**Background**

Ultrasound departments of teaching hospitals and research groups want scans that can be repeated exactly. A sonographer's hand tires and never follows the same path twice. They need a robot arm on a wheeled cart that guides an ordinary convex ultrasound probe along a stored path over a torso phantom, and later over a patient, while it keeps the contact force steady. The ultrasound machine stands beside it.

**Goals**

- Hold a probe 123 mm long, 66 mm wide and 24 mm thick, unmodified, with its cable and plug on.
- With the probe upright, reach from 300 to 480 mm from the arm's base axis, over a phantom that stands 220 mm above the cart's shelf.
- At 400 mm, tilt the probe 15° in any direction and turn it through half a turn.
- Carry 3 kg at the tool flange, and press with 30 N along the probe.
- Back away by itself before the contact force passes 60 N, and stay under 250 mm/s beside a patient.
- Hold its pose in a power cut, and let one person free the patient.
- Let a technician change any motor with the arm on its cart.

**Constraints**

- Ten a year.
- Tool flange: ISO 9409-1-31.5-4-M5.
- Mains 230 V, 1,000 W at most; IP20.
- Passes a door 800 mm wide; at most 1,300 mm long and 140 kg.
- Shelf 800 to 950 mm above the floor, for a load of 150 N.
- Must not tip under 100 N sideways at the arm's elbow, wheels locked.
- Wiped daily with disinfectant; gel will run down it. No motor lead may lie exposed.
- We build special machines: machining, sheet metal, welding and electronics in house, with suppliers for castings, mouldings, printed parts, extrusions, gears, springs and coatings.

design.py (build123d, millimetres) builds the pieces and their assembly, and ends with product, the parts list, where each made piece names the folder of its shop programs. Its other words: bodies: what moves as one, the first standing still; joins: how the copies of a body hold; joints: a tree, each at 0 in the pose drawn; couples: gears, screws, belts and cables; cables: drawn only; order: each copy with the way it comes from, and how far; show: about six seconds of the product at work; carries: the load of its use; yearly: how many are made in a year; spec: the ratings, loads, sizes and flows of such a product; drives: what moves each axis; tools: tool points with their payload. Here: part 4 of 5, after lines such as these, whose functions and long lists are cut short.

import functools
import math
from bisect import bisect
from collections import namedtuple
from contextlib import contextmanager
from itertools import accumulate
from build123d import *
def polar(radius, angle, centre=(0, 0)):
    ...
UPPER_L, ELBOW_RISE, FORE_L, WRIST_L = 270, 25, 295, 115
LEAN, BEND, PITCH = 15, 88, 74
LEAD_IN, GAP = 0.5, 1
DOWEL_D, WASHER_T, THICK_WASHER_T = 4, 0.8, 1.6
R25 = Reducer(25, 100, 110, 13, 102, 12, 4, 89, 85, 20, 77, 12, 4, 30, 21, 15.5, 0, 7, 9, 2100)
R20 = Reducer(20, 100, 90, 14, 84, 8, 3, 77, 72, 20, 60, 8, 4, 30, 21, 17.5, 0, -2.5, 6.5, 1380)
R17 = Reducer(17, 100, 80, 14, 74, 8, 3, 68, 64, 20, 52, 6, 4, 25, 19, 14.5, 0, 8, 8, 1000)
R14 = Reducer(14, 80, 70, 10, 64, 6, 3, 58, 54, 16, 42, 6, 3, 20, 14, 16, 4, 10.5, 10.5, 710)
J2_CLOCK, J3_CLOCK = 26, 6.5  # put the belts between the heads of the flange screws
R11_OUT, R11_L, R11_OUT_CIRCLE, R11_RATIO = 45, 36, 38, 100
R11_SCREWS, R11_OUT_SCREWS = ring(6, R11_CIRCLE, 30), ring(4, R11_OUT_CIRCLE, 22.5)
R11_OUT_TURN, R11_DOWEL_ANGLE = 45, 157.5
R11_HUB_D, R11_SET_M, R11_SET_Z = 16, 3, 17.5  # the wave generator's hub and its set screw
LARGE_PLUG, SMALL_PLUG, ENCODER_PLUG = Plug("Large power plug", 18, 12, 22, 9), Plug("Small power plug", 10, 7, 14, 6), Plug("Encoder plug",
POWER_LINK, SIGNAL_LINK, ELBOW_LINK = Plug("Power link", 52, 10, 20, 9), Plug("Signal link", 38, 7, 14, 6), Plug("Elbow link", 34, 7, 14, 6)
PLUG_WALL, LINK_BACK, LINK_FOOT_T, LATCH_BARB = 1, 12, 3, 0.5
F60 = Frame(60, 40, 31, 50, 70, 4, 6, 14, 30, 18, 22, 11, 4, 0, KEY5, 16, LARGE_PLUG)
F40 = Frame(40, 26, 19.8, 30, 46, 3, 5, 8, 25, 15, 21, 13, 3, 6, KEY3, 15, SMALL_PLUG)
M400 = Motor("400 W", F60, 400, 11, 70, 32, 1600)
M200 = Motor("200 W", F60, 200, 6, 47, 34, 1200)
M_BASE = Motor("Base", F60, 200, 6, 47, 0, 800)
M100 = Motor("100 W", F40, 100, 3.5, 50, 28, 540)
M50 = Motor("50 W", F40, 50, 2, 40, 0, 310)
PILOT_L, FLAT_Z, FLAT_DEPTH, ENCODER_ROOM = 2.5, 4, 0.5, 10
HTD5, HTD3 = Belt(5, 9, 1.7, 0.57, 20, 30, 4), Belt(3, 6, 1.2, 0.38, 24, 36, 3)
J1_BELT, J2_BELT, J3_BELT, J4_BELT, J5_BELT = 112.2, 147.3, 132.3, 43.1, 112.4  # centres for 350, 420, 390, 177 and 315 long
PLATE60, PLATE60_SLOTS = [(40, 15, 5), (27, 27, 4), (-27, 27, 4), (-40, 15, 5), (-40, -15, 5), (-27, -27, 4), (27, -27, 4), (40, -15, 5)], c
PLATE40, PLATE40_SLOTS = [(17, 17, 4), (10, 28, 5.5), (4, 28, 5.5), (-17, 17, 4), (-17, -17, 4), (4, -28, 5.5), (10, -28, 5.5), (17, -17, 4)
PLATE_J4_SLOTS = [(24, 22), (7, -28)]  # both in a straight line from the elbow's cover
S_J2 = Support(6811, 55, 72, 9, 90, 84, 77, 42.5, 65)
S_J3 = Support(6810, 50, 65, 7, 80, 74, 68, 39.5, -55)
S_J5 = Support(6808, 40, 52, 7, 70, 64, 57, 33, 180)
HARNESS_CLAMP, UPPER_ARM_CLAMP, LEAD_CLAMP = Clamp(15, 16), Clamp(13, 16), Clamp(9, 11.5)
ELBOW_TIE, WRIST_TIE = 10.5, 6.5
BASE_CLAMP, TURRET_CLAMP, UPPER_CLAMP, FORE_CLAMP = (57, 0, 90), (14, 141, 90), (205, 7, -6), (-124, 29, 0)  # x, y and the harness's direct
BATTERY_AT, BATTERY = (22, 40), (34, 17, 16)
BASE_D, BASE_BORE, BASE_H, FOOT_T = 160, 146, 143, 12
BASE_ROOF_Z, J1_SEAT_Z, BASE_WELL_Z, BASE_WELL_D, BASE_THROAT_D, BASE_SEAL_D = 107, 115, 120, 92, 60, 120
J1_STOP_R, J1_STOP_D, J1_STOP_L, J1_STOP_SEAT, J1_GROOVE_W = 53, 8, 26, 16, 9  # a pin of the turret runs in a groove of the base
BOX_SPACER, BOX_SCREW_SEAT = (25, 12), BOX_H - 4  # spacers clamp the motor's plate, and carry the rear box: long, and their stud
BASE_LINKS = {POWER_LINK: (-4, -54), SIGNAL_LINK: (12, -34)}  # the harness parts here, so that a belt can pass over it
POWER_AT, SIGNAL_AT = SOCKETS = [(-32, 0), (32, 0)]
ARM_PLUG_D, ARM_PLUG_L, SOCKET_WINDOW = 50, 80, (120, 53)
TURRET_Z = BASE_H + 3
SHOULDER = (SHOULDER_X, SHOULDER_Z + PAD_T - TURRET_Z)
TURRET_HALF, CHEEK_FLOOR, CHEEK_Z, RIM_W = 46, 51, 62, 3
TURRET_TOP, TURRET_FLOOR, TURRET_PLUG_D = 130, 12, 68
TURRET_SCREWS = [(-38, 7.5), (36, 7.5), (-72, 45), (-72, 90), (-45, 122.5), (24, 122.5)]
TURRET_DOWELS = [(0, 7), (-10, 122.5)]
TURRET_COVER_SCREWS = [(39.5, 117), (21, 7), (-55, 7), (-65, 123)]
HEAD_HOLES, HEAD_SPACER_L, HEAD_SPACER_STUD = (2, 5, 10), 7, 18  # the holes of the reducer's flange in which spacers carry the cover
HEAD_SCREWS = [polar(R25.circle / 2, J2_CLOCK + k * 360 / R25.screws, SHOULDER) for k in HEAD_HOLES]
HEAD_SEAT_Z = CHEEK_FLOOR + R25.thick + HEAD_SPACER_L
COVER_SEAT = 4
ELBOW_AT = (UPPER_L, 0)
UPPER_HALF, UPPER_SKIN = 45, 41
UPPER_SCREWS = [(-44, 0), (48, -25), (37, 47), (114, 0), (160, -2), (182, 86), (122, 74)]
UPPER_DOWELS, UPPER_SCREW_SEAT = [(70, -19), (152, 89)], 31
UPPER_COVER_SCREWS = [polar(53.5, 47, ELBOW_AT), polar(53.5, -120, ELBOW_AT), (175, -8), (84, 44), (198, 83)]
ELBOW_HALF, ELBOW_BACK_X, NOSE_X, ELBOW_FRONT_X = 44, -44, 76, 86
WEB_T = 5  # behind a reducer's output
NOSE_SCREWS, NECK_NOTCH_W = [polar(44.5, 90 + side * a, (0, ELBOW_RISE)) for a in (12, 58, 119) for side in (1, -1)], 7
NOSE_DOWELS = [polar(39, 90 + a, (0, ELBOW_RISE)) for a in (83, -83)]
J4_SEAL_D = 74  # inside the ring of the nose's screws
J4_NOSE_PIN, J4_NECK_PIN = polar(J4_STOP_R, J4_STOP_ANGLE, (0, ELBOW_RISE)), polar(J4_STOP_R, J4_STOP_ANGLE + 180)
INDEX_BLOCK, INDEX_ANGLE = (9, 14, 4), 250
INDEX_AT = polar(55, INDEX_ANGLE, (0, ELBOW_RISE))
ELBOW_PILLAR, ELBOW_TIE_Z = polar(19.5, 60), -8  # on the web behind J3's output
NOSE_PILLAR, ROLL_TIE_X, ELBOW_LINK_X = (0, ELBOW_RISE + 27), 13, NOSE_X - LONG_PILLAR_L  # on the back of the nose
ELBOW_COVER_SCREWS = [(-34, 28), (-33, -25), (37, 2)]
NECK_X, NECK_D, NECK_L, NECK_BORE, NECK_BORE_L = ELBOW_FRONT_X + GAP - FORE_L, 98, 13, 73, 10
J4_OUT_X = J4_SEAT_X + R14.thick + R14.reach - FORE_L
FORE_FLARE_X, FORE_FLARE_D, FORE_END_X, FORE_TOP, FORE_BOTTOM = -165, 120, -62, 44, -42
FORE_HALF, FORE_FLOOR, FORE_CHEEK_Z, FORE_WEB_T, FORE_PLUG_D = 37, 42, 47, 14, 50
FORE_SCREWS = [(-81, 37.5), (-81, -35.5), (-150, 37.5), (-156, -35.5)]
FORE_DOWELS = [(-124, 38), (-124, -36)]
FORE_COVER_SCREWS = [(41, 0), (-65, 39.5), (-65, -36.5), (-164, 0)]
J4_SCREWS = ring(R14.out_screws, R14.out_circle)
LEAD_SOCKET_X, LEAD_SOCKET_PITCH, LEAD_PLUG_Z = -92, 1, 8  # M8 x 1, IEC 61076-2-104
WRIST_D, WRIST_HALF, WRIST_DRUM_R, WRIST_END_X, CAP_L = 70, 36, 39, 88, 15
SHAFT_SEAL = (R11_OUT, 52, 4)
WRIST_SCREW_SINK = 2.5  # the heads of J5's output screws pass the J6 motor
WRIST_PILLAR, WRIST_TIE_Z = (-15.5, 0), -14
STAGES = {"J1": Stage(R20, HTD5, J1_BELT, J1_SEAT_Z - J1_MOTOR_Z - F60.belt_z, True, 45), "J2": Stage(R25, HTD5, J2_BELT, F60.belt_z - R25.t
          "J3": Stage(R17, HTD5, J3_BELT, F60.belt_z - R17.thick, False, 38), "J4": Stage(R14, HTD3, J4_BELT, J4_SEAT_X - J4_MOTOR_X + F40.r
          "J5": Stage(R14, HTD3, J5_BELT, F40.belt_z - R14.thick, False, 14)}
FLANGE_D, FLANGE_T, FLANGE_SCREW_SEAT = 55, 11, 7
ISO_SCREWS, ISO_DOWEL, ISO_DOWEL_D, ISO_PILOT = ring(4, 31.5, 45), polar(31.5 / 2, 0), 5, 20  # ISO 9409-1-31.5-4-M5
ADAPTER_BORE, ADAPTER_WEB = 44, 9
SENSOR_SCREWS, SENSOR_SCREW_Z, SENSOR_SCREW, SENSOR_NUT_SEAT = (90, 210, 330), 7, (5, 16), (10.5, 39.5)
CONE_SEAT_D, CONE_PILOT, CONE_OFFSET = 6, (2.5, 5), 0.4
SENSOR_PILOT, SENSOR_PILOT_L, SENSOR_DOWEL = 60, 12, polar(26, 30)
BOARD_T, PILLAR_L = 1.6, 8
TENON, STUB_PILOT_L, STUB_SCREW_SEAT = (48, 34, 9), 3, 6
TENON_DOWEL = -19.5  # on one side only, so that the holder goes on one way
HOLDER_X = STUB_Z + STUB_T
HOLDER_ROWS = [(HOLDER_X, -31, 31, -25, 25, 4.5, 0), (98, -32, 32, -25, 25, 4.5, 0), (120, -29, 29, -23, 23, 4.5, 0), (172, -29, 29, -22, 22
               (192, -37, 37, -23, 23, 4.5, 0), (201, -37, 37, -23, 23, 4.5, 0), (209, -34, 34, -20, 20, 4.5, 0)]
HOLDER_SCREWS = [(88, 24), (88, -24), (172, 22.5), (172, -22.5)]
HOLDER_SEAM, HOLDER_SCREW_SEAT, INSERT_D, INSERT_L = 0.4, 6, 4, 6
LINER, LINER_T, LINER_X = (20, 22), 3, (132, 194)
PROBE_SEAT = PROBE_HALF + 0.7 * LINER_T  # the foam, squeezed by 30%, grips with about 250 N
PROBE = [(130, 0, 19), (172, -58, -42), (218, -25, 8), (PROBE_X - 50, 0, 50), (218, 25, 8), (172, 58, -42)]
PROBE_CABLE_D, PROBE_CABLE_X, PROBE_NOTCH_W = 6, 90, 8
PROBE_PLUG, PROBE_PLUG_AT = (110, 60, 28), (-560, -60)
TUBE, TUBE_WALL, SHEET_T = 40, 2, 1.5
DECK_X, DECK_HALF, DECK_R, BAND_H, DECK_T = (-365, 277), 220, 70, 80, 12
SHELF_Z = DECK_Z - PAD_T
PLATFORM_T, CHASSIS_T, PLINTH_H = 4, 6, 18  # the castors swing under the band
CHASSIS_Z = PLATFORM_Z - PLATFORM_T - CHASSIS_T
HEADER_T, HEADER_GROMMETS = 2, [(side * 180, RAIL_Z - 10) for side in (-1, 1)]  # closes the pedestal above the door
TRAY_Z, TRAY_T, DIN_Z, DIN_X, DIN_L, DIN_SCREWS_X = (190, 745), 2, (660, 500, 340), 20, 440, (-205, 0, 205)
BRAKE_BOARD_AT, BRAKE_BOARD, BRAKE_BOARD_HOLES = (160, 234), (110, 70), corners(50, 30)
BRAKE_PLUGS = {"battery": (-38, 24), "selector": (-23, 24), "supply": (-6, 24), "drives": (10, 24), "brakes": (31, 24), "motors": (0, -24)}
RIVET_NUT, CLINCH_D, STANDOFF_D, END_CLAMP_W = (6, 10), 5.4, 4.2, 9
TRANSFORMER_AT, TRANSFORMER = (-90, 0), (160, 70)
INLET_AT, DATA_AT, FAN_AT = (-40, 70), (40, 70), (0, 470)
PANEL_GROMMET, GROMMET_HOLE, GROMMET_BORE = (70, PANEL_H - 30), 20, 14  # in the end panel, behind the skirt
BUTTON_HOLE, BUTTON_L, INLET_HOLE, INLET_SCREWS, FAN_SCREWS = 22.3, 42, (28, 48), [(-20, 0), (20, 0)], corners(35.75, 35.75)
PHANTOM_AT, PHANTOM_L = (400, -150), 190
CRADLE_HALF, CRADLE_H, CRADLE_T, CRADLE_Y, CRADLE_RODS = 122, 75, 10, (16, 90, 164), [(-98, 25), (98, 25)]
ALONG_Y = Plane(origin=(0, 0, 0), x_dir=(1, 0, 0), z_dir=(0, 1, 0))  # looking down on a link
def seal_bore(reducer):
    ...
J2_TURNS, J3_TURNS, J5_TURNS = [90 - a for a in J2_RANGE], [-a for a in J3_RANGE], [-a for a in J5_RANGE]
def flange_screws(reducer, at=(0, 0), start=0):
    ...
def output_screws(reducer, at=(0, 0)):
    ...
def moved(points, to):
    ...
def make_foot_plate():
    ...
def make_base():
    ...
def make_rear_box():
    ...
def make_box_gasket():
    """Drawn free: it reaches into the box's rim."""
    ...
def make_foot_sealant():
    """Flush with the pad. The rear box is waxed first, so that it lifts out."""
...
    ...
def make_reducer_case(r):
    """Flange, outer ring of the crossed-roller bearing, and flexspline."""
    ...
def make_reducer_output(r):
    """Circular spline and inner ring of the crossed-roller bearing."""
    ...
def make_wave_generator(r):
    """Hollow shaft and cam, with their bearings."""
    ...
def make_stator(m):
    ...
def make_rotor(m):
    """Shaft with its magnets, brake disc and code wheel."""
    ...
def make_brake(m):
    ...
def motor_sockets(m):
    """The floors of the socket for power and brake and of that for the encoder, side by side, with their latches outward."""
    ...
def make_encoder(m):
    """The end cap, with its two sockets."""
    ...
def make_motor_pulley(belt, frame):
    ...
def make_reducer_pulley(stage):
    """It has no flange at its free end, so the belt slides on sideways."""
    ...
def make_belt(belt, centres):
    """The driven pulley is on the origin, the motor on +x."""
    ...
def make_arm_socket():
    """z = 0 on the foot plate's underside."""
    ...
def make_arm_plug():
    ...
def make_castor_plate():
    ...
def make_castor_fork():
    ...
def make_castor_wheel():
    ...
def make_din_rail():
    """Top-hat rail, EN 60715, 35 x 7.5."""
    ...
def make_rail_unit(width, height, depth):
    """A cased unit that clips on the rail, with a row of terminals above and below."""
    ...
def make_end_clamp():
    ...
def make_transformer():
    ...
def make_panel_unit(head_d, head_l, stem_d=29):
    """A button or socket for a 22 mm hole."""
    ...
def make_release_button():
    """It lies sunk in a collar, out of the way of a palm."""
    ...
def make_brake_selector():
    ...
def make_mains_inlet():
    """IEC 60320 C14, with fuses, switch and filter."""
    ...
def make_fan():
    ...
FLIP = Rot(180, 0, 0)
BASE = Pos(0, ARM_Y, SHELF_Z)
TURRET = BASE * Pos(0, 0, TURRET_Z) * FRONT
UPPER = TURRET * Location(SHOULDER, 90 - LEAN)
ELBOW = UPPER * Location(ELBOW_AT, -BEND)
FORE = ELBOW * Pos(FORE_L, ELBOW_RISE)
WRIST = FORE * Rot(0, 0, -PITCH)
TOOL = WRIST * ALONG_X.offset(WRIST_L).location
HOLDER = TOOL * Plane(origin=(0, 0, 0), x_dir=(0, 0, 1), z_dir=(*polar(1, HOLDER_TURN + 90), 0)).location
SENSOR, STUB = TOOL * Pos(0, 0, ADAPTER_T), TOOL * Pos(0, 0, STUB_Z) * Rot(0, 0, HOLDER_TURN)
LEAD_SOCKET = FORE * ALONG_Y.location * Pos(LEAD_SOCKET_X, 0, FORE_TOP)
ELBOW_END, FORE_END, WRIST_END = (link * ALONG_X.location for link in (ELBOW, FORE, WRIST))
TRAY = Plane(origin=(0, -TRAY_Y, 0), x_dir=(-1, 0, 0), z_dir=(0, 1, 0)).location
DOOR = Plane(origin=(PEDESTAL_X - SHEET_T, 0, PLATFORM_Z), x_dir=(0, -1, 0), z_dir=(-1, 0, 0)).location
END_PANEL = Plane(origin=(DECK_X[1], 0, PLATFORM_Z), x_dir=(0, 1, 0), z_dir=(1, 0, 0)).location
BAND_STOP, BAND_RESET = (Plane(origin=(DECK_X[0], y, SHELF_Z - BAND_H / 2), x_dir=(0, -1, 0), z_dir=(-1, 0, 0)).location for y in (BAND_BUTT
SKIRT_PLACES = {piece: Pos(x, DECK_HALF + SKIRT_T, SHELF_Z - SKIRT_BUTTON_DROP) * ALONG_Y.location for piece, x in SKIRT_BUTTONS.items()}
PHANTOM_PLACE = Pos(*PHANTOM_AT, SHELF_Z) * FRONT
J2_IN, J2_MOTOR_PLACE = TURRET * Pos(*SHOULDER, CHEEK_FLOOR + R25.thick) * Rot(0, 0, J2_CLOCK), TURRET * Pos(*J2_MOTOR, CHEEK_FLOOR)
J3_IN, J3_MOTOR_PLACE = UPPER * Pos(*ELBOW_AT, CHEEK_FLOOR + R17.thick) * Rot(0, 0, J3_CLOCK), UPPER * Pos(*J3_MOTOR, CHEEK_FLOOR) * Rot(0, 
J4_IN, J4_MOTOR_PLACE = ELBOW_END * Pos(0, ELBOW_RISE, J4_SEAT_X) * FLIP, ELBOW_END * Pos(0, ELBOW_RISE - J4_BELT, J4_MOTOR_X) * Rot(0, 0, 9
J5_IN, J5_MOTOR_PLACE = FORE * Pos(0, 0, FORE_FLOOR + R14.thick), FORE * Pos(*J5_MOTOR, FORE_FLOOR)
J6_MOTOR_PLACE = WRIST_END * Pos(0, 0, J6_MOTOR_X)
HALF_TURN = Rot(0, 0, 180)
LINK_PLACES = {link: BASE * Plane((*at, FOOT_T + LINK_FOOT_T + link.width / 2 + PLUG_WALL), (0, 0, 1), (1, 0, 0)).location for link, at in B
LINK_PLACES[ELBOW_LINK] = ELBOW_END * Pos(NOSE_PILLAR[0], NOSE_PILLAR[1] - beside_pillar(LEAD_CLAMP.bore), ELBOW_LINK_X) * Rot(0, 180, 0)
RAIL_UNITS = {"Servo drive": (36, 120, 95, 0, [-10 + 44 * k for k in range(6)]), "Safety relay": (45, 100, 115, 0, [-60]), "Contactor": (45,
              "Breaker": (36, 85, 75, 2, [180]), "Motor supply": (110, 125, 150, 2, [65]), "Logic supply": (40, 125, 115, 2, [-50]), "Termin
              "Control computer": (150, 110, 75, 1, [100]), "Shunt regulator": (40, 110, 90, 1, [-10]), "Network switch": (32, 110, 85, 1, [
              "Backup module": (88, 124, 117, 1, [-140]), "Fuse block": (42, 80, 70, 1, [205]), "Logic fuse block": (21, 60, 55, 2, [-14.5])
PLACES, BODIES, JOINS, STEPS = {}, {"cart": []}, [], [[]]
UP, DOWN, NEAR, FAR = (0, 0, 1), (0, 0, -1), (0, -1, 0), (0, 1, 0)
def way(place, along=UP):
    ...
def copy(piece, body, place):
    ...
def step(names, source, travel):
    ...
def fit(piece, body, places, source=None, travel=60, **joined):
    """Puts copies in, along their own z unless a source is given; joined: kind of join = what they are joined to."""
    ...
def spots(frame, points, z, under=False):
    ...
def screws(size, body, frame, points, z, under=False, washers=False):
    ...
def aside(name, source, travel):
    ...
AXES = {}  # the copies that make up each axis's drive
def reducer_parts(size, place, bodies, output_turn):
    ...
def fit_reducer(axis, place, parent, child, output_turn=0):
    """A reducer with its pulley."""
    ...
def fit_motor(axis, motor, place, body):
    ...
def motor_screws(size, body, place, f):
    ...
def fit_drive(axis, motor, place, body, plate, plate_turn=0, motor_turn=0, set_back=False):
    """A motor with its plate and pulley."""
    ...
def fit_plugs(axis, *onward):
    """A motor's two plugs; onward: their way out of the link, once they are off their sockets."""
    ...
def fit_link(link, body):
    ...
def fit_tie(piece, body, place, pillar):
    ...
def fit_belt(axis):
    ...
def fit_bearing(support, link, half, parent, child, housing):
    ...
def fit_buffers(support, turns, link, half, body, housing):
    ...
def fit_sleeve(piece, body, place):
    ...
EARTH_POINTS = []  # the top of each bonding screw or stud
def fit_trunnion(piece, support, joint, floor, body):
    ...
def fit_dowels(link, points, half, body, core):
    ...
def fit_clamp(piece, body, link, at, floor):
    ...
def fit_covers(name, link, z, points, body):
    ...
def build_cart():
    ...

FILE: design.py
def build_arm():
    upright = TURRET * ALONG_Y.location
    shoulder, elbow = TURRET * Pos(*SHOULDER), UPPER * Pos(*ELBOW_AT)
    with aside("turret core", UP, 100):
        core = fit("Turret core", "turret", TURRET)
        fit_sleeve("Base sleeve", "turret", upright * Pos(0, 0, TURRET_FLOOR))
        fit("Turret stop pin", "turret", upright * Pos(J1_STOP_R, 0, J1_STOP_SEAT - J1_STOP_L), DOWN, glue=core)  # set in retaining compound
        fit_dowels(TURRET, TURRET_DOWELS, TURRET_HALF, "turret", core)
    screws("M4x16", "turret", upright, output_screws(R20), TURRET_FLOOR)
    fit("Turret plug", "turret", upright * Pos(0, 0, TURRET_TOP), press=core)
    fit("Turret drive cheek", "turret", TURRET)
    screws("M4x12", "turret", TURRET, TURRET_SCREWS, CHEEK_FLOOR)
    fit_reducer("J2", J2_IN, "turret", "upper arm", 90 - LEAN - J2_CLOCK)
    screws("M4x18", "turret", J2_IN, [at for k, at in enumerate(flange_screws(R25)) if k not in HEAD_HOLES], 0)
    fit("Cover spacer", "turret", spots(TURRET, HEAD_SCREWS, HEAD_SEAT_Z - HEAD_SPACER_L))

    with aside("upper arm", FAR, 150):
        arm = fit("Upper arm", "upper arm", UPPER)
        fit("J2 seal", "upper arm", UPPER * Pos(0, 0, UPPER_HALF), glue=arm)
        fit("Dowel 4x10", "upper arm", spots(UPPER, UPPER_DOWELS, 5, under=True), press=arm)
    screws("M4x12", "upper arm", UPPER, output_screws(R25), CHEEK_FLOOR - R25.reach - WEB_T, under=True)
    fit_reducer("J3", J3_IN, "upper arm", "elbow", -BEND - J3_CLOCK)
    screws("M3x20", "upper arm", J3_IN, flange_screws(R17), 0)
    with aside("elbow", FAR, 150):
        housing = fit("Elbow housing", "elbow", ELBOW)
        fit("Dowel 4x10", "elbow", spots(ELBOW_END, NOSE_DOWELS, NOSE_X - 5.5), press=housing)
        fit("J3 seal", "elbow", ELBOW * Pos(0, 0, ELBOW_HALF), glue=housing)
        fit_buffers(S_J3, J3_TURNS, ELBOW, ELBOW_HALF, "elbow", housing)
    screws("M4x12", "elbow", ELBOW, output_screws(R17), CHEEK_FLOOR - R17.reach - WEB_T, under=True)
    pillar = fit("Tie pillar", "elbow", spots(ELBOW, [ELBOW_PILLAR], CHEEK_FLOOR - R17.reach - WEB_T, under=True), travel=100)
    fit_tie("Elbow tie", "elbow", ELBOW * Pos(*ELBOW_PILLAR, ELBOW_TIE_Z) * HALF_TURN, pillar)
    fit_bearing(S_J3, ELBOW, ELBOW_HALF, "upper arm", "elbow", housing)
    with aside("upper arm support", FAR, 100):
        support = fit("Upper arm support", "upper arm", UPPER)
        fit_buffers(S_J2, J2_TURNS, UPPER, UPPER_HALF, "upper arm", support)
    screws("M4x40", "upper arm", UPPER, UPPER_SCREWS, -UPPER_SCREW_SEAT, under=True)
    fit_trunnion("Elbow trunnion", S_J3, elbow, CHEEK_FLOOR, "upper arm")
    fit_bearing(S_J2, UPPER, UPPER_HALF, "turret", "upper arm", support)
    fit("Turret support cheek", "turret", TURRET, FAR)
    screws("M4x12", "turret", TURRET, TURRET_SCREWS, -CHEEK_FLOOR, under=True)
    fit_trunnion("Shoulder trunnion", S_J2, shoulder, CHEEK_FLOOR, "turret")

    with aside("roll drive", way(ELBOW_END), 160):
        nose = fit("Elbow nose", "elbow", ELBOW)
        fit("J4 seal", "elbow", ELBOW_END * Pos(0, ELBOW_RISE, ELBOW_FRONT_X), glue=nose)
        fit("Dowel 5x18", "elbow", ELBOW_END * Pos(*J4_NOSE_PIN, NOSE_X + 0.5), press=nose)
        fit("Index block", "elbow", ELBOW_END * Pos(*INDEX_AT, ELBOW_FRONT_X) * Rot(0, 0, INDEX_ANGLE))
        screws("M3x10", "elbow", ELBOW_END, [INDEX_AT], ELBOW_FRONT_X + INDEX_BLOCK[2])
        with aside("J4 reducer", way(ELBOW_END), 60):
            fit_reducer("J4", J4_IN, "elbow", "forearm", 30)
        screws("M3x16", "elbow", J4_IN, flange_screws(R14), -R14.thick, under=True)
        fit("Motor spacer", "elbow", spots(ELBOW_END, j4_posts(), NOSE_X, under=True))
        with aside("J4 motor", way(ELBOW_END, DOWN), 60):
            fit_drive("J4", M100, J4_MOTOR_PLACE, "elbow", "Roll motor plate", motor_turn=180, set_back=True)
        screws("M4x25", "elbow", J4_MOTOR_PLACE, PLATE_J4_SLOTS, 0, under=True, washers=True)
        fit_belt("J4")
        pillar = fit("Long tie pillar", "elbow", spots(ELBOW_END, [NOSE_PILLAR], NOSE_X, under=True))
        fit_tie("Roll tie", "elbow", ELBOW_END * Pos(*NOSE_PILLAR, ROLL_TIE_X) * Rot(0, 0, -90), pillar)
    screws("M3x12", "elbow", ELBOW_END, NOSE_SCREWS, ELBOW_FRONT_X - 4)
    fit_plugs("J4", way(ELBOW_END, (0, 0, -60)))
    fit_link(ELBOW_LINK, "elbow")

    with aside("forearm core", way(FORE_END), 80):
        core = fit("Forearm core", "forearm", FORE)
        fit_sleeve("Roll sleeve", "forearm", FORE_END * Pos(0, 0, J4_OUT_X + FORE_WEB_T))
        fit_dowels(FORE, FORE_DOWELS, FORE_HALF, "forearm", core)
        fit("Dowel 5x18", "forearm", FORE_END * Pos(*J4_NECK_PIN, NECK_X + GAP + 0.5), way(FORE_END, DOWN), press=core)
        fit("Lead socket", "forearm", LEAD_SOCKET)
    screws("M3x20", "forearm", FORE_END, J4_SCREWS, J4_OUT_X + FORE_WEB_T)
    fit("Forearm plug", "forearm", FORE_END * Pos(0, 0, FORE_END_X), press=core)
    fit("Forearm drive cheek", "forearm", FORE)
    screws("M4x12", "forearm", FORE, FORE_SCREWS, FORE_FLOOR)
    fit_reducer("J5", J5_IN, "forearm", "wrist", -PITCH)
    screws("M3x14", "forearm", J5_IN, flange_screws(R14), 0)
    with aside("wrist", FAR, 120):
        wrist = fit("Wrist", "wrist", WRIST)
        fit("J5 seal", "wrist", WRIST * Pos(0, 0, WRIST_HALF), glue=wrist)
        fit_buffers(S_J5, J5_TURNS, WRIST, WRIST_HALF, "wrist", wrist)
    screws("M3x10", "wrist", WRIST, output_screws(R14), FORE_FLOOR - R14.reach - WEB_T + WRIST_SCREW_SINK, under=True)
    pillar = fit("Tie pillar", "wrist", spots(WRIST, [WRIST_PILLAR], FORE_FLOOR - R14.reach - WEB_T, under=True), travel=100)
    fit_tie("Wrist tie", "wrist", WRIST * Pos(*WRIST_PILLAR, WRIST_TIE_Z), pillar)
    fit_bearing(S_J5, WRIST, WRIST_HALF, "forearm", "wrist", wrist)
    fit("Forearm support cheek", "forearm", FORE, FAR)
    screws("M4x12", "forearm", FORE, FORE_SCREWS, -FORE_FLOOR, under=True)
    fit_trunnion("Wrist trunnion", S_J5, FORE, FORE_FLOOR, "forearm")

    with aside("tool drive", way(TOOL), 110):
        place = J6_MOTOR_PLACE * HALF_TURN
        case, output, generator = reducer_parts(11, place * FLIP, ("wrist", "flange", "J6 rotor"), R11_OUT_TURN)
        step([case, output], UP, 0)
        with aside("J6 motor", way(place, DOWN), 80):  # the wave generator is locked on the shaft, greased, and turned slowly as it enters the flexspline
            fit_motor("J6", M50, place, "wrist")
            step([generator], way(place), 40)
            fit(f"Set screw M{R11_SET_M}", "J6 rotor", place * Plane.YZ.offset(F40.shaft / 2 - FLAT_DEPTH + R11_SET_M + 1).location * Pos(0, R11_SET_Z), travel=30)
        motor_screws("M3x8", "wrist", place, F40)
        AXES["J6"].update(case=case, output=output, generator=generator, parent="wrist", child="flange")
    cap = fit("Wrist cap", "wrist", WRIST_END * Pos(0, 0, WRIST_END_X))
    screws("M3x16", "wrist", WRIST_END, R11_SCREWS, WRIST_END_X + CAP_L - 5)
    fit("J6 seal", "wrist", WRIST_END * Pos(0, 0, WRIST_END_X + CAP_L - SHAFT_SEAL[2]), press=cap)
    with aside("tool flange", way(TOOL), 60):
        flange = fit("Tool flange", "flange", TOOL)
        fit("Dowel 4x10", "flange", TOOL * Pos(*polar(R11_OUT_CIRCLE / 2, R11_DOWEL_ANGLE), -FLANGE_T - 3.5), way(TOOL, DOWN), press=flange)
    screws("M3x8", "flange", TOOL, R11_OUT_SCREWS, -FLANGE_SCREW_SEAT)

    for axis, motor, place, body, plate, slots, size, motor_turn in (
            ("J2", M400, J2_MOTOR_PLACE * Rot(0, 0, -90), "turret", "Large motor plate", PLATE60_SLOTS, "M4x10", 0),
            ("J3", M200, J3_MOTOR_PLACE, "upper arm", "Large motor plate", PLATE60_SLOTS, "M4x10", 90),
            ("J5", M100, J5_MOTOR_PLACE, "forearm", "Small motor plate", PLATE40_SLOTS, "M4x8", 180)):
        with aside(f"{axis} motor", way(place), 160):
            fit_drive(axis, motor, place, body, plate, motor_turn=motor_turn)
        screws(size, body, place, slots, motor.frame.plate_t, washers=True)
        fit_belt(axis)
        fit_plugs(axis, (0, 60, 0))
    fit_plugs("J6", (0, 80, 0))
    fit_clamp("Harness clamp", "turret", TURRET, TURRET_CLAMP, -CHEEK_FLOOR)
    fit_clamp("Upper arm clamp", "upper arm", UPPER, UPPER_CLAMP, -CHEEK_FLOOR)
    fit_clamp("Lead clamp", "forearm", FORE, FORE_CLAMP, -FORE_FLOOR)
    fit("Encoder battery", "turret", TURRET * Pos(*BATTERY_AT, -CHEEK_FLOOR) * Rot(0, 0, 90) * FLIP, glue="Turret support cheek-1")
    fit("Elbow cover", "elbow", ELBOW, way(ELBOW_END, DOWN), 40)
    screws("M3x8", "elbow", ELBOW_END, ELBOW_COVER_SCREWS, ELBOW_BACK_X - 3, under=True)
    fit_covers("Turret", TURRET, CHEEK_Z, TURRET_COVER_SCREWS, "turret")
    screws("M3x8", "turret", TURRET, HEAD_SCREWS, HEAD_SEAT_Z + COVER_SEAT)
    screws("M3x10", "turret", TURRET, HEAD_SCREWS, -CHEEK_Z - COVER_SEAT, under=True)
    fit_covers("Upper arm", UPPER, CHEEK_Z, UPPER_COVER_SCREWS, "upper arm")
    fit_covers("Forearm", FORE, FORE_CHEEK_Z, FORE_COVER_SCREWS, "forearm")

def build_tool():
    with aside("adapter", way(TOOL), 40):
        adapter = fit("Adapter", "flange", TOOL)
        fit("Dowel 5x12", "flange", TOOL * Pos(*ISO_DOWEL, -5), way(TOOL, DOWN), press=adapter)
        fit("Dowel 4x10", "flange", SENSOR * Pos(*SENSOR_DOWEL, SENSOR_PILOT_L - 6), press=adapter)
    screws("M5x16", "flange", TOOL, ISO_SCREWS, ADAPTER_WEB)
    step([copy("Force sensor", "flange", SENSOR), copy("Sensor plate", "flange", STUB)], way(TOOL), 60)
    for angle in SENSOR_SCREWS:
        fit("Cone screw", "flange", SENSOR * radial(angle, (SENSOR_PILOT - CONE_SEAT_D) / 2 + CONE_OFFSET, SENSOR_SCREW_Z).location)
        fit("Thin nut M5", "flange", SENSOR * radial(angle, SENSOR_NUT_SEAT[1], SENSOR_SCREW_Z).location)
    with aside("holder stub", way(TOOL), 40):
        stub = fit("Holder stub", "flange", STUB)
        fit("Dowel 5x12", "flange", STUB * Pos(*ISO_DOWEL, -4), way(TOOL, DOWN), press=stub)
        for side in (1, -1):
            fit("Dowel 4x10", "flange", spots(HOLDER, [(HOLDER_X + TENON[2] / 2, TENON_DOWEL)], side * (TENON[1] / 2 - 7), under=side < 0), press=stub)
    screws("M5x14", "flange", STUB, ISO_SCREWS, STUB_SCREW_SEAT)
    for piece, side in (("Holder back", -1), ("Holder front", 1)):
        with aside(piece.lower(), way(HOLDER, (0, 0, side)), 60):
            half = fit(piece, "flange", HOLDER)
            fit("Liner", "flange", spots(HOLDER, [(x, 0) for x in LINER_X], side * PROBE_SEAT, under=side > 0), glue=half)
            if side < 0:
                fit("Insert M3", "flange", spots(HOLDER, HOLDER_SCREWS, -HOLDER_SEAM / 2), press=half)
        if side < 0:
            fit("Probe", "flange", HOLDER)
    screws("M3x12", "flange", HOLDER, HOLDER_SCREWS, HOLDER_SCREW_SEAT)
    fit("Relief sleeve", "flange", spots(HOLDER, [(PROBE_CABLE_X, 0)], HOLDER_ROWS[0][3], under=True), clamp="Holder back-1")
    fit("Probe plug", "cart", Pos(*PROBE_PLUG_AT))


def lay_phantom():
    parts = [copy("Phantom", "cart", PHANTOM_PLACE), copy("Phantom hip", "cart", PHANTOM_PLACE)]
    parts += [copy("Phantom bone", "cart", PHANTOM_PLACE * Pos(side * 120, 90, -PHANTOM_L)) for side in (1, -1)]
    plates = [copy("Cradle plate", "cart", PHANTOM_PLACE * Pos(0, 0, -y)) for y in CRADLE_Y]
    step(parts + plates + [copy("Cradle rod", "cart", PHANTOM_PLACE * Pos(*at)) for at in CRADLE_RODS], NEAR, 300)
    JOINS.extend([plate, "Shelf board-1", "rests"] for plate in plates)


build_cart()
build_arm()
build_tool()
lay_phantom()


def placed(piece, shape):
    return [place * shape for place in PLACES[piece]]


# ---------------------------------------------------------------- cables: a way is a list of corners, each (body, place)


def via(body, place, *points):
    return [(body, (place * Pos(*p)).position) for p in points]


def cable(d, finish, way_points, radius=None):
    """Straight from corner to corner, with arcs in the corners."""
    bodies, points = zip(*way_points)
    legs = [b - a for a, b in zip(points, points[1:])]
    through = [(bodies[0], points[0], legs[0])]
    for k, (before, after) in enumerate(zip(legs, legs[1:]), 1):
        half = math.radians(before.get_angle(after)) / 2
        room = min(before.length * (0.97 if k == 1 else 0.49), after.length * (0.97 if k == len(legs) - 1 else 0.49))
        reach = min(max((radius or 3.4 * d) * math.tan(half), d), room)
        a, b = before.normalized(), after.normalized()
        crown = [(bodies[k], points[k] + (b - a).normalized() * reach * math.tan(half / 2), a + b)] if half > 0.4 else []
        through += [(bodies[k], points[k] - a * reach, a), *crown, (bodies[k], points[k] + b * reach, b)]
    through.append((bodies[-1], points[-1], legs[-1]))
    kept = [p for p, following in zip(through, through[1:]) if p is through[0] or (p[1] - following[1]).length > d] + through[-1:]
    return {"d": d, "finish": finish, "through": [[body, [round(v, 2) for v in p], [round(v, 3) for v in t.normalized()]] for body, p, t in kept]}


# The harness turns on the axes of J1 to J5, and runs under the far covers, away from the belts
# Its leads have no jacket: loose fine-strand FEP cores in greased open braid, which a joint's turn winds round each other instead of twisting them.
# Each link grips them, degreased there, before any of them reaches a plug. Free between grips: 0.42 m for J1, 0.38 m for J2, 0.21 m for J4, and 0.28 m, in a coil, for J3 and J5.
# The crimped contacts go into their plugs after threading. The links in base and elbow part the harness at the J1 and J4 belts, so that a new belt passes over its end.
# A power lead of 5 holds 3 x 1.5 mm2, of 4.5 3 x 0.75, of 3.5 3 x 0.34 and of 3 3 x 0.25, for J2 to J5 with a brake pair of 0.14; an encoder lead three pairs of 0.08 in a screen.
Lead = namedtuple("Lead", "name d colour")
P1, P2, P3, P4, P5, P6 = POWER_LEADS = [Lead(axis, d, "orange") for axis, d in zip(sorted(AXES), (4.5, 5, 4.5, 3.5, 3.5, 3))]
E1, E2, E3, E4, E5, E6 = ENCODER_LEADS = [Lead(axis, 3.5, "grey") for axis in sorted(AXES)]
SENSOR_LEAD, BRAKE_LEAD, PLUS, MINUS = Lead("sensor", 3, "black"), Lead("brakes", 3.5, "blue"), Lead("battery", 1.2, "red"), Lead("battery", 1.2, "black")
HARNESS_Z, LEAD_Z = -CHEEK_FLOOR - HARNESS_CLAMP.rise, -FORE_FLOOR - LEAD_CLAMP.rise


def bundle(bore, start, outer, inner):
    """Where each lead lies in a tie: the outer ones touch the tie and each other, and wedge the inner ones, which are given by radius and angle."""
    shares = [lead.d / (bore - lead.d) for lead in outer]
    places = {lead: ((bore - lead.d) / 2, 360 * (so_far - share / 2) / sum(shares)) for lead, share, so_far in zip(outer, shares, accumulate(shares))}
    return {lead: polar(radius, start + angle) for lead, (radius, angle) in (places | inner).items()}


def lower_run():
    """From the links in the base to the elbow's link: stretches, each a bundle and the corners of its middle."""
    x, z = BASE_CLAMP[0], FOOT_T + HARNESS_CLAMP.rise
    tie = (ELBOW_PILLAR[0] - beside_pillar(ELBOW_TIE), ELBOW_PILLAR[1])
    return [(bundle(HARNESS_CLAMP.bore, 190, (P2, E2, P3, E3, P4, E4, P5, E5, E6), {P6: (2.2, 200), SENSOR_LEAD: (2.2, 288), PLUS: (1.5, 40), MINUS: (1.5, 100)}),
             via("cart", BASE, (x, -30, z), (x, 30, z), (-6, 54, 52), (0, 0, 54), (0, 0, 92))
             + via("turret", TURRET, (0, 24, 0), *[(TURRET_CLAMP[0], y, depth) for y, depth in ((54, 0), (90, 0), (90, HARNESS_Z), (163, HARNESS_Z))])),
            (bundle(UPPER_ARM_CLAMP.bore, 225, (P3, E3, P4, E4, P5, E5, E6, SENSOR_LEAD), {P6: (0, 0)}),
             via("turret", TURRET, (*SHOULDER, HARNESS_Z))
             + via("upper arm", UPPER, (0, 0, -2), *[(*polar(run, UPPER_CLAMP[2], UPPER_CLAMP[:2]), depth) for run, depth in ((-95, -2), (-95, HARNESS_Z), (23, HARNESS_Z))])),
            (bundle(ELBOW_TIE, 20, (P4, E4, P5, E5, E6, SENSOR_LEAD), {P6: (0, 0)}),
             via("upper arm", UPPER * Pos(*ELBOW_AT, HARNESS_Z), (-14, -36), (36, -30), (36, 28), (-2, 38), (0, 0)) + via("elbow", ELBOW, (*tie, -26), (*tie, 10))),
            (bundle(LEAD_CLAMP.bore, 160, (P5, E5, E6, P6, SENSOR_LEAD), {}), via("elbow", ELBOW, (-56, 17, 16)))]


def upper_run():
    """From the elbow's link to the wrist's tie."""
    rise, across, tie = NOSE_PILLAR[1] - beside_pillar(LEAD_CLAMP.bore), FORE_CLAMP[1], WRIST_PILLAR[0] + beside_pillar(WRIST_TIE)
    return [(bundle(LEAD_CLAMP.bore, 180, (P5, E5, E6, P6, SENSOR_LEAD), {}),
             via("elbow", ELBOW, (ROLL_TIE_X - 7, rise, 0), (ROLL_TIE_X + 11, rise, 0), (54, ELBOW_RISE, 0))
             + via("forearm", FORE, (-154, 0, 0), (-150, across, LEAD_Z), (-102, across, LEAD_Z))),
            (bundle(WRIST_TIE, 27, (E6, P6), {}),
             via("forearm", FORE, (25, 25, LEAD_Z), (25, -25, LEAD_Z - 2), (-4, -27, LEAD_Z - 5), (0, 0, LEAD_Z - 7)) + via("wrist", WRIST, (tie, 0, -26), (tie, 0, 0)))]


def strand(run, lead):
    """One lead's corners, as far as the run's bundles hold it. The run starts level."""
    stations = [(places, body, centre) for places, way_points in run for body, centre in way_points]
    legs = [(b[2] - a[2]).normalized() for a, b in zip(stations, stations[1:])]
    axes, shifted = [Vector(UP).cross(legs[0]).normalized()], []
    axes.append(legs[0].cross(axes[0]))
    for (places, body, centre), before, after in zip(stations, legs[:1] + legs, legs + legs[-1:]):
        if lead not in places:
            break
        mitre = (before + after).normalized()
        axes = [a - before * (a.dot(mitre) / before.dot(mitre)) for a in axes]
        shifted.append((body, centre + axes[0] * places[lead][0] + axes[1] * places[lead][1]))
        axes = [a - after * a.dot(after) for a in axes]
    return shifted


def at_link(link, across, *heights):
    return via("cart" if link in BASE_LINKS else "elbow", LINK_PLACES[link], *[(across, 0, z) for z in heights])


def at_motor(lead, run_out):
    """Into the back of a motor's plug."""
    a = AXES[lead.name]
    plug = a["motor"].frame.plug if lead in POWER_LEADS else ENCODER_PLUG
    return via(a["parent"], a["place"] * motor_sockets(a["motor"])[plug].location, (0, 0, plug.length + run_out), (0, 0, plug.length))


def from_socket(socket, pin, height):
    return via("cart", BASE * Pos(*socket), (*pin, FOOT_T), (*pin, height))


def arm_leads():
    """Each piece of each lead, from plug to plug."""
    lower, upper = lower_run(), upper_run()
    yield P1, from_socket(POWER_AT, (15, 8), 32) + via("cart", BASE, (-47, 8, 32)) + at_motor(P1, 10)
    yield E1, from_socket(SIGNAL_AT, (-14, 0), 25) + via("cart", BASE, (-52, 0, 25)) + at_motor(E1, 12)
    # Where each lead lies along its link
    power_pins = {P6: -16, P5: -10, P4: -4, P3: 3, P2: 11}
    signal_pins = {PLUS: -17, MINUS: -15, SENSOR_LEAD: -10, E6: -5, E5: 0, E4: 5, E3: 10, E2: 15}
    elbow_pins = {SENSOR_LEAD: 12, P5: 6, P6: 0, E5: -6, E6: -12}
    for k, (lead, pin) in enumerate(power_pins.items()):
        end = at_link(POWER_LINK, pin, -30, -LINK_BACK)
        yield lead, from_socket(POWER_AT, (10 - 6 * k, -8), end[0][1].Z - SHELF_Z) + end
    for k, (lead, pin) in enumerate(signal_pins.items()):
        end = at_link(SIGNAL_LINK, pin, -26, -LINK_BACK)
        height = end[0][1].Z - SHELF_Z
        yield lead, from_socket(SIGNAL_AT, (4 * k - 14, -11), height) + via("cart", BASE, (-14, -11, height)) + end
    yield BRAKE_LEAD, from_socket(SIGNAL_AT, (0, -4), 62) + via("cart", BASE, (-34, -26, 62)) + at_link(POWER_LINK, 20, -30, -LINK_BACK)
    ends = {lead: at_motor(lead, run_out) for lead, run_out in ((P2, 55), (E2, 64))}
    ends |= {lead: via("upper arm", UPPER, (228, y, -72)) + at_motor(lead, run_out) for lead, y, run_out in ((P3, 44, 15.5), (E3, 51, 22))}
    ends |= {lead: via("elbow", ELBOW, (-16, 37, z)) + at_motor(lead, 28) for lead, z in ((P4, 13), (E4, 9))}
    ends |= {lead: via("turret", TURRET, (x + 6, 163, HARNESS_Z), (x + 6, 95, HARNESS_Z), *[(x, BATTERY_AT[1] + BATTERY[0] / 2 + y, -CHEEK_FLOOR - 4) for y in (10, 0)])
             for lead, x in ((PLUS, BATTERY_AT[0] + 3), (MINUS, BATTERY_AT[0] + 1))}
    ends |= {lead: at_link(ELBOW_LINK, pin, ELBOW_LINK.length + 18, ELBOW_LINK.length) for lead, pin in elbow_pins.items()}
    for link, pins, run_out in ((POWER_LINK, power_pins, 18), (SIGNAL_LINK, signal_pins, 10)):
        for lead, pin in pins.items():
            yield lead, at_link(link, pin, link.length, link.length + run_out) + strand(lower, lead) + ends[lead]
    ends = {lead: via("forearm", FORE, (x, FORE_CLAMP[1] + 1, LEAD_Z)) + at_motor(lead, x + 85) for lead, x in ((P5, -60), (E5, -54))}
    ends |= {lead: at_motor(lead, 0)[1:] for lead in (P6, E6)}
    ends[SENSOR_LEAD] = via("forearm", FORE, (-80, 26, LEAD_Z), (-80, 26, -28)) + via("forearm", LEAD_SOCKET, (0, 0, -20), (0, 0, -7))
    for lead, pin in elbow_pins.items():
        yield lead, at_link(ELBOW_LINK, pin, -LINK_BACK, -LINK_BACK - 5) + strand(upper, lead) + ends[lead]


def arm_cables():
    cables = [cable(lead.d, f"{lead.colour} rubber", way_points) for lead, way_points in arm_leads()]
    # The sensor's lead runs up the outside of the wrist and over the forearm; the slack for J5 and J6 hangs on the far side
    loop = via("flange", SENSOR * sensor_socket_plane().location, (0, 0, 10), (0, 0, 24)) + via("flange", WRIST, (158, -50, 55)) + via("wrist", WRIST, (112, -46, 57), (57, -22, 70))
    loop += via("forearm", FORE, (-18, -20, 83), (-48, 27, 79), (-70, 72, 53), (-76, 86, -10), (-76, 50, -82), (-86, -20, -86), (-140, -20, -86), (-135, 50, -78))
    loop += via("forearm", LEAD_SOCKET, (0, 36, LEAD_PLUG_Z), (0, 12, LEAD_PLUG_Z))
    cables.append(cable(SENSOR_LEAD.d, "black rubber", loop, 60))
    # The probe's cable sags past the base and drops over the end of the deck
    drape = via("flange", HOLDER, (PROBE[0][0] - PROBE[0][2], 0, 0), (PROBE_CABLE_X, 0, 0), (PROBE_CABLE_X, 0, -92)) + via("flange", Location(), (304, -25, 1226))
    drape += via("cart", Location(), (260, -50, 1180), (222, -80, 1116), (114, -150, 1015), (50, -170, 975), (-134, -170, 922), (-305, -145, 930), (-375, -135, 908),
                 (-460, -125, 744), (-533, -120, 603), (-540, -100, 300), (-470, -70, 120))
    drape += via("cart", Pos(*PROBE_PLUG_AT, PROBE_PLUG[2] / 2), (90, 0, 0), (20, 0, 0))
    return cables + [cable(PROBE_CABLE_D, "#d5d8d2 rubber", drape, 200)]


def terminal(piece, side, across, stand, number=0):
    """From a terminal above (1) or below (-1) a unit on the rails, out to `stand` in front of the tray."""
    _, height, depth, row, places = RAIL_UNITS[piece]
    return via("cart", TRAY * Pos(places[number] + across, DIN_Z[row] + side * (height / 2 - 6)), (0, 0, depth - 16), (0, 0, stand))


def cart_cables():
    """All."""
    def wire(d, colour, start, end):
        return cable(d, f"{colour} rubber", start + end[::-1])

    def link(d, colour, stand, start, end):
        return wire(d, colour, terminal(*start[:3], stand, *start[3:]), terminal(*end[:3], stand, *end[3:]))

    def behind_door(at, depth):
        return via("cart", DOOR * Pos(*at), (0, 0, -depth), (0, 0, -72))

    def from_plug(d, colour, socket, pin, drop, end):
        """Down from a plug of the arm, out over the top row, and down in front of it."""
        start, front = via("cart", BASE * Pos(*socket) * Pos(*pin, -ARM_PLUG_L), (0, 0, 0), (0, 0, -drop)), end[1][1]
        return wire(d, colour, start + via("cart", Location(), (front.X, front.Y, start[1][1].Z)), end)

    def on_board(plug, across, stand):
        return via("cart", TRAY * Pos(*BRAKE_BOARD_AT) * Pos(*BRAKE_PLUGS[plug]) * Pos(across, 0), (0, 0, PILLAR_L - TRAY_T + BOARD_T), (0, 0, stand))

    def behind(button, at=(0, 0), stand=16):
        return via("cart", button, (*at, -BUTTON_L), (*at, -BUTTON_L - stand))

    def from_band(button, grommet, rise):
        """Through the header, under the rail, and over the tray."""
        y, z = grommet
        return behind(button, (0, rise)) + via("cart", Location(), (DECK_X[0] + BUTTON_L + 16, y, z + rise), (-255, y, z + rise), (-215, y, 808 + rise), (-215, 50, 808 + rise), (40, 50, 808 + rise))

    def from_skirt(button, angle):
        """Under the rail, and through the end panel."""
        place, aside = SKIRT_PLACES[button], polar(3, angle)
        return behind(place, stand=15) + via("cart", place, (-10, 40, -BUTTON_L - 15)) + via("cart", END_PANEL * Pos(*PANEL_GROMMET), (*aside, 50), (*aside, -50))

    def bond(k, start, *corners):
        return wire(3, "#9ac020", via("cart", start, (0, 0, 0), (0, 0, 22)) + via("cart", Location(), *corners), terminal("Terminal strip", 1, 10 * k - 30, 258 + 4 * k))

    toroid, (inlet_earth, *bonds) = Pos(*TRANSFORMER_AT, CHASSIS_Z + CHASSIS_T + TRANSFORMER[1]), EARTH_POINTS
    mains = [wire(7, "black", behind_door(INLET_AT, 45), terminal("Breaker", -1, 0, 148)),
             wire(7, "black", via("cart", toroid, (-35, 45, 0), (-35, 45, 50)), terminal("Breaker", 1, 0, 190)),
             wire(7, "black", via("cart", toroid, (45, 35, 0), (45, 35, 45)), terminal("Terminal strip", -1, 24, 143)),
             link(6, "black", 175, ("Terminal strip", -1, 0), ("Motor supply", -1, 0)), link(6, "black", 135, ("Terminal strip", -1, -24), ("Logic supply", -1, 0)),
             wire(3, "#9ac020", via("cart", DOOR * Pos(*INLET_AT), (0, -16, -45), (0, -16, -81)), via("cart", inlet_earth, (0, 0, 0), (0, 0, 25)))]
    # Chassis, deck plate, near skin, far skin, end panel, door and hatch cover
    ways = [[(-205, 150, 200)], [(-110, 0, 820), (-110, 150, 810)], [(-225, -185, 440), (-225, -165, 150), (-225, 158, 150)], [], [(215, 166, 790)], [(-225, 170, 790)], []]
    mains += [bond(k, start, *corners) for k, (start, corners) in enumerate(zip(bonds, ways))]
    # 48 V: twisted pairs of single cores, 4 mm2 up to the fuse block and 1.5 mm2 behind it
    power = [link(8.5, "red", 185, ("Motor supply", 1, 30), ("Contactor", -1, 0, 1)), link(8.5, "red", 115, ("Contactor", 1, -15, 1), ("Contactor", 1, 15, 0)),
             link(8.5, "red", 150, ("Contactor", -1, 0, 0), ("Fuse block", -1, -9)), link(8.5, "red", 122, ("Shunt regulator", -1, 0), ("Fuse block", -1, 9))]
    power += [link(6, "red", 108 + 7 * k, ("Fuse block", 1, 6 * k - 15), ("Servo drive", -1, 3, k)) for k in range(6)]
    logic = [link(4, "blue", 140, ("Logic supply", 1, 12), ("Safety relay", -1, 6)), link(4, "blue", 125, ("Logic supply", 1, 0), ("Network switch", -1, 0)),
             link(4, "blue", 165, ("Logic supply", 1, -12), ("Backup module", -1, 0)), link(4, "blue", 175, ("Logic supply", 1, 6), ("Control computer", -1, 40)),
             link(4, "blue", 121, ("Logic supply", 1, -6), ("Logic fuse block", -1, 0)), from_plug(2, "black", SIGNAL_AT, (0, 4), 62, terminal("Logic fuse block", 1, 6, 226)),
             link(4, "blue", 132, ("Safety relay", -1, 15), ("Servo drive", -1, -6, 0)),
             link(3, "blue", 128, ("Safety relay", 1, -15), ("Contactor", 1, 0, 0)), link(3, "blue", 136, ("Safety relay", 1, -15), ("Contactor", 1, 0, 1)),
             wire(4, "yellow", from_band(BAND_STOP, HEADER_GROMMETS[1], 0), terminal("Safety relay", 1, 15, 158)),
             *[wire(2, "grey", from_band(BAND_RESET, HEADER_GROMMETS[0], rise), terminal("Safety relay", 1, rise + 13, 150)) for rise in (-3, -5.1)],
             wire(4, "yellow", from_skirt("Stop button", 90), terminal("Safety relay", 1, -9, 166)),
             wire(4, "grey", from_skirt("Retract button", 210), terminal("Safety relay", 1, -3, 174)),
             *[wire(1.5, colour, behind_door(at, SHEET_T + 25) + via("cart", DOOR * Pos(0, at[1]), (-90, 0, -72)), terminal("Logic fuse block", 1, across, 194))
               for colour, at, across in zip(("red", "black"), moved([(32, -32), (29, -35)], FAN_AT), (-1, 1))]]
    brakes = [link(4, "blue", 160, ("Logic fuse block", 1, -6), ("Contactor", -1, -15, 1)), link(4, "blue", 96, ("Contactor", 1, 9, 1), ("Contactor", 1, -9, 0)),
              wire(4, "blue", terminal("Contactor", -1, -15, 200), on_board("supply", 0, 200)), wire(4, "blue", terminal("Backup module", -1, -24, 206), on_board("battery", 0, 206)),
              wire(4.5, "grey", from_skirt("Brake selector", 330), on_board("selector", 0, 213)),
              *[wire(2, "grey", behind(SKIRT_PLACES["Brake selector"], (-6, y)), behind(SKIRT_PLACES["Brake release button"], (0, y))) for y in (-4, 4)],
              *[wire(2, "grey", on_board("drives", 2.5 * k - 6.25, 178 + 3 * k), terminal("Servo drive", -1, -12, 178 + 3 * k, k)) for k in range(1, 5)],
              *[wire(4, "orange", on_board("motors", 8 * k - 12, 234 + 6 * k), terminal("Servo drive", 1, -6, 234 + 6 * k, k)) for k in (1, 2)],
              from_plug(BRAKE_LEAD.d, BRAKE_LEAD.colour, SIGNAL_AT, (-4, 0), 14, on_board("brakes", 0, 220))]
    data = [link(5, "white", 112, ("Control computer", 1, -60), ("Servo drive", 1, -12, 0)), link(5, "white", 104, ("Control computer", 1, 60), ("Network switch", 1, -6)),
            link(3, "grey", 146, ("Control computer", 1, -48), ("Safety relay", -1, -6)), link(3, "grey", 154, ("Control computer", 1, -36), ("Backup module", 1, 0)),
            wire(5, "white", behind_door(DATA_AT, BUTTON_L) + via("cart", DOOR * Pos(0, DATA_AT[1]), (-10, 22, -72), (-124, 22, -72)), terminal("Network switch", 1, 6, 232)),
            from_plug(3, "black", SIGNAL_AT, (0, -4), 56, terminal("Control computer", 1, 20, 170)), from_plug(3, "black", SIGNAL_AT, (4, 0), 50, terminal("Safety relay", 1, 3, 142))]
    for k in range(5):  # the 24 V and safe-torque-off lines below, EtherCAT above
        logic.append(link(4, "blue", 102, ("Servo drive", -1, 12, k), ("Servo drive", -1, -6, k + 1)))
        data.append(link(3, "white", 102, ("Servo drive", 1, 12, k), ("Servo drive", 1, -12, k + 1)))
    motors = [from_plug(lead.d, lead.colour, socket, polar(10, 60 * k), drop + 5 * k, terminal("Servo drive", 1, across, 112 + 5 * min(k, 5 - k), k))
              for leads, socket, across, drop in ((POWER_LEADS, POWER_AT, 0, 20), (ENCODER_LEADS, SIGNAL_AT, 6, 18)) for k, lead in enumerate(leads)]
    return mains + power + logic + brakes + data + motors


if __name__ == "__main__":
    assembly = Compound(children=[
        *placed("Chassis", make_chassis()),  # Chassis
        *placed("Spine", make_spine()),  # Spine
        *placed("Post", make_post()),  # Post
        *placed("Rail", make_rail()),  # Rail
        *placed("Cross tube", make_cross_tube()),  # Cross tube
        *placed("Header", make_header()),  # Header
        *placed("Band stay", make_band_stay()),  # Band stay
        *placed("Band backing", make_band_backing()),  # Band backing
        *placed("Header grommet", make_grommet(HEADER_T)),  # Header grommet
        *placed("Rivet nut", make_ring(4, *RIVET_NUT)),  # Rivet nut
        *placed("Castor plate", make_castor_plate()),  # Castor plate
        *placed("Castor fork", make_castor_fork()),  # Castor fork
        *placed("Castor wheel", make_castor_wheel()),  # Castor wheel
        *placed("Platform cover", make_platform_cover()),  # Platform cover
        *placed("Plinth band", make_plinth_band()),  # Plinth band
        *placed("Transformer", make_transformer()),  # Transformer
        *placed("Lock washer M6", make_ring(6.4, 11, WASHER_T)),  # Lock washer M6
        *placed("Earth screw", make_cap_screw(6, 8)),  # Earth screw
        *placed("Lock nut M8", make_lock_nut()),  # Lock nut M8
        *placed("Tray", make_tray()),  # Tray
        *placed("Clinch nut", make_clinch_nut()),  # Clinch nut
        *placed("Standoff", make_ring(3, STANDOFF_D, PILLAR_L)),  # Standoff
        *placed("Brake board", make_brake_board()),  # Brake board
        *placed("Mounting rail", make_din_rail()),  # Mounting rail
        *placed("Servo drive", make_rail_unit(*RAIL_UNITS["Servo drive"][:3])),  # Servo drive
        *placed("Safety relay", make_rail_unit(*RAIL_UNITS["Safety relay"][:3])),  # Safety relay
        *placed("Contactor", make_rail_unit(*RAIL_UNITS["Contactor"][:3])),  # Contactor
        *placed("Breaker", make_rail_unit(*RAIL_UNITS["Breaker"][:3])),  # Breaker
        *placed("Motor supply", make_rail_unit(*RAIL_UNITS["Motor supply"][:3])),  # Motor supply
        *placed("Logic supply", make_rail_unit(*RAIL_UNITS["Logic supply"][:3])),  # Logic supply
        *placed("Terminal strip", make_rail_unit(*RAIL_UNITS["Terminal strip"][:3])),  # Terminal strip
        *placed("Control computer", make_rail_unit(*RAIL_UNITS["Control computer"][:3])),  # Control computer
        *placed("Shunt regulator", make_rail_unit(*RAIL_UNITS["Shunt regulator"][:3])),  # Shunt regulator
        *placed("Network switch", make_rail_unit(*RAIL_UNITS["Network switch"][:3])),  # Network switch
        *placed("Backup module", make_rail_unit(*RAIL_UNITS["Backup module"][:3])),  # Backup module
        *placed("Fuse block", make_rail_unit(*RAIL_UNITS["Fuse block"][:3])),  # Fuse block
        *placed("Logic fuse block", make_rail_unit(*RAIL_UNITS["Logic fuse block"][:3])),  # Logic fuse block
        *placed("End clamp", make_end_clamp()),  # End clamp
        *placed("Deck plate", make_deck_plate()),  # Deck plate
        *placed("Foot plate", make_foot_plate()),  # Foot plate
        *placed("Arm socket", make_arm_socket()),  # Arm socket
        *placed("Signal socket", make_arm_socket()),  # Signal socket
        *placed("Power link socket", make_link_socket(POWER_LINK)),  # Power link socket
        *placed("Power link plug", make_plug(POWER_LINK)),  # Power link plug
        *placed("Signal link socket", make_link_socket(SIGNAL_LINK)),  # Signal link socket
        *placed("Signal link plug", make_plug(SIGNAL_LINK)),  # Signal link plug
        *placed("Motor post", make_motor_post()),  # Motor post
        *placed("Base", make_base()),  # Base
        *placed("Reducer 20 case", make_reducer_case(R20)),  # Reducer 20 case
        *placed("Reducer 20 output", make_reducer_output(R20)),  # Reducer 20 output
        *placed("Reducer 20 wave generator", make_wave_generator(R20)),  # Reducer 20 wave generator
        *placed("J1 pulley", make_reducer_pulley(STAGES["J1"])),  # J1 pulley
        *placed("Base motor plate", make_base_motor_plate()),  # Base motor plate
        *placed("Base motor stator", make_stator(M_BASE)),  # Base motor stator
        *placed("Base motor rotor", make_rotor(M_BASE)),  # Base motor rotor
        *placed("Base motor encoder", make_encoder(M_BASE)),  # Base motor encoder
        *placed("Motor pulley 5M", make_motor_pulley(HTD5, F60)),  # Motor pulley 5M
        *placed("J1 belt", make_belt(HTD5, J1_BELT)),  # J1 belt
        *placed("Box spacer", make_spacer(*BOX_SPACER)),  # Box spacer
        *placed("Large power plug", make_plug(LARGE_PLUG)),  # Large power plug
        *placed("Small power plug", make_plug(SMALL_PLUG)),  # Small power plug
        *placed("Encoder plug", make_plug(ENCODER_PLUG)),  # Encoder plug
        *placed("Box gasket", make_box_gasket()),  # Box gasket
        *placed("Rear box", make_rear_box()),  # Rear box
        *placed("J1 seal", make_face_seal(BASE_SEAL_D, TURRET_Z - BASE_H)),  # J1 seal
        *placed("Arm plug", make_arm_plug()),  # Arm plug
        *placed("Signal plug", make_arm_plug()),  # Signal plug
        *placed("Pedestal skin", make_pedestal_skin()),  # Pedestal skin
        *placed("Far skin", make_far_skin()),  # Far skin
        *placed("Hatch cover", make_hatch_cover()),  # Hatch cover
        *placed("Earth stud", make_stud()),  # Earth stud
        *placed("Lock washer M4", make_ring(4.3, 8, WASHER_T)),  # Lock washer M4
        *placed("End panel", make_end_panel()),  # End panel
        *placed("Panel grommet", make_grommet(SHEET_T)),  # Panel grommet
        *placed("Service door", make_service_door()),  # Service door
        *placed("Stop button", make_panel_unit(40, 30)),  # Stop button
        *placed("Panel nut", make_nut(22, 27, 5)),  # Panel nut
        *placed("Reset button", make_panel_unit(24, 12)),  # Reset button
        *placed("Retract button", make_release_button()),  # Retract button
        *placed("Brake release button", make_release_button()),  # Brake release button
        *placed("Brake selector", make_brake_selector()),  # Brake selector
        *placed("Data socket", make_panel_unit(26, 8)),  # Data socket
        *placed("Mains inlet", make_mains_inlet()),  # Mains inlet
        *placed("Fan", make_fan()),  # Fan
        *placed("Deck band", make_deck_band()),  # Deck band

        *placed("Band floor", make_band_floor()),  # Band floor
        *placed("Shelf board", make_shelf_board()),  # Shelf board
        *placed("Skirt", make_skirt()),  # Skirt
        *placed("Skirt bracket", make_skirt_bracket()),  # Skirt bracket
        *placed("Deck pad", make_deck_pad()),  # Deck pad
        *placed("Foot sealant", make_foot_sealant()),  # Foot sealant
        *placed("Turret core", make_turret_core()),  # Turret core
        *placed("Base sleeve", make_base_sleeve()),  # Base sleeve
        *placed("Turret stop pin", make_dowel(J1_STOP_D, J1_STOP_L)),  # Turret stop pin
        *placed("Turret plug", make_blanking_plug(TURRET_PLUG_D)),  # Turret plug
        *placed("Turret drive cheek", make_turret_drive_cheek()),  # Turret drive cheek
        *placed("Reducer 25 case", make_reducer_case(R25)),  # Reducer 25 case
        *placed("Reducer 25 output", make_reducer_output(R25)),  # Reducer 25 output
        *placed("Reducer 25 wave generator", make_wave_generator(R25)),  # Reducer 25 wave generator
        *placed("J2 pulley", make_reducer_pulley(STAGES["J2"])),  # J2 pulley
        *placed("Cover spacer", make_spacer(HEAD_SPACER_L, HEAD_SPACER_STUD)),  # Cover spacer
        *placed("Upper arm", make_upper_arm()),  # Upper arm
        *placed("J2 seal", make_face_seal(seal_bore(R25))),  # J2 seal
        *placed("Reducer 17 case", make_reducer_case(R17)),  # Reducer 17 case
        *placed("Reducer 17 output", make_reducer_output(R17)),  # Reducer 17 output
        *placed("Reducer 17 wave generator", make_wave_generator(R17)),  # Reducer 17 wave generator
        *placed("J3 pulley", make_reducer_pulley(STAGES["J3"])),  # J3 pulley
        *placed("Elbow housing", make_elbow_housing()),  # Elbow housing
        *placed("J3 seal", make_face_seal(seal_bore(R17))),  # J3 seal
        *placed("Stop buffer", make_buffer()),  # Stop buffer
        *placed("Bearing 6810 inner ring", make_bearing_inner(S_J3)),  # Bearing 6810 inner ring
        *placed("Bearing 6810 outer ring", make_bearing_outer(S_J3)),  # Bearing 6810 outer ring
        *placed("Upper arm support", make_upper_arm_support()),  # Upper arm support
        *placed("Elbow trunnion", make_elbow_trunnion()),  # Elbow trunnion
        *placed("Bearing 6811 inner ring", make_bearing_inner(S_J2)),  # Bearing 6811 inner ring
        *placed("Bearing 6811 outer ring", make_bearing_outer(S_J2)),  # Bearing 6811 outer ring
        *placed("Turret support cheek", make_turret_support_cheek()),  # Turret support cheek
        *placed("Shoulder trunnion", make_shoulder_trunnion()),  # Shoulder trunnion
        *placed("Elbow nose", make_elbow_nose()),  # Elbow nose
        *placed("J4 seal", make_face_seal(J4_SEAL_D)),  # J4 seal
        *placed("Index block", make_index_block()),  # Index block
        *placed("Reducer 14 case", make_reducer_case(R14)),  # Reducer 14 case
        *placed("Reducer 14 output", make_reducer_output(R14)),  # Reducer 14 output
        *placed("Reducer 14 wave generator", make_wave_generator(R14)),  # Reducer 14 wave generator
        *placed("J4 pulley", make_reducer_pulley(STAGES["J4"])),  # J4 pulley
        *placed("Motor spacer", make_motor_spacer()),  # Motor spacer
        *placed("Roll motor plate", make_roll_motor_plate()),  # Roll motor plate
        *placed("Motor ring", make_motor_ring()),  # Motor ring
        *placed("100 W motor stator", make_stator(M100)),  # 100 W motor stator
        *placed("100 W motor rotor", make_rotor(M100)),  # 100 W motor rotor
        *placed("100 W motor encoder", make_encoder(M100)),  # 100 W motor encoder
        *placed("100 W motor brake", make_brake(M100)),  # 100 W motor brake
        *placed("Motor pulley 3M", make_motor_pulley(HTD3, F40)),  # Motor pulley 3M
        *placed("J4 belt", make_belt(HTD3, J4_BELT)),  # J4 belt
        *placed("Elbow link socket", make_link_socket(ELBOW_LINK)),  # Elbow link socket
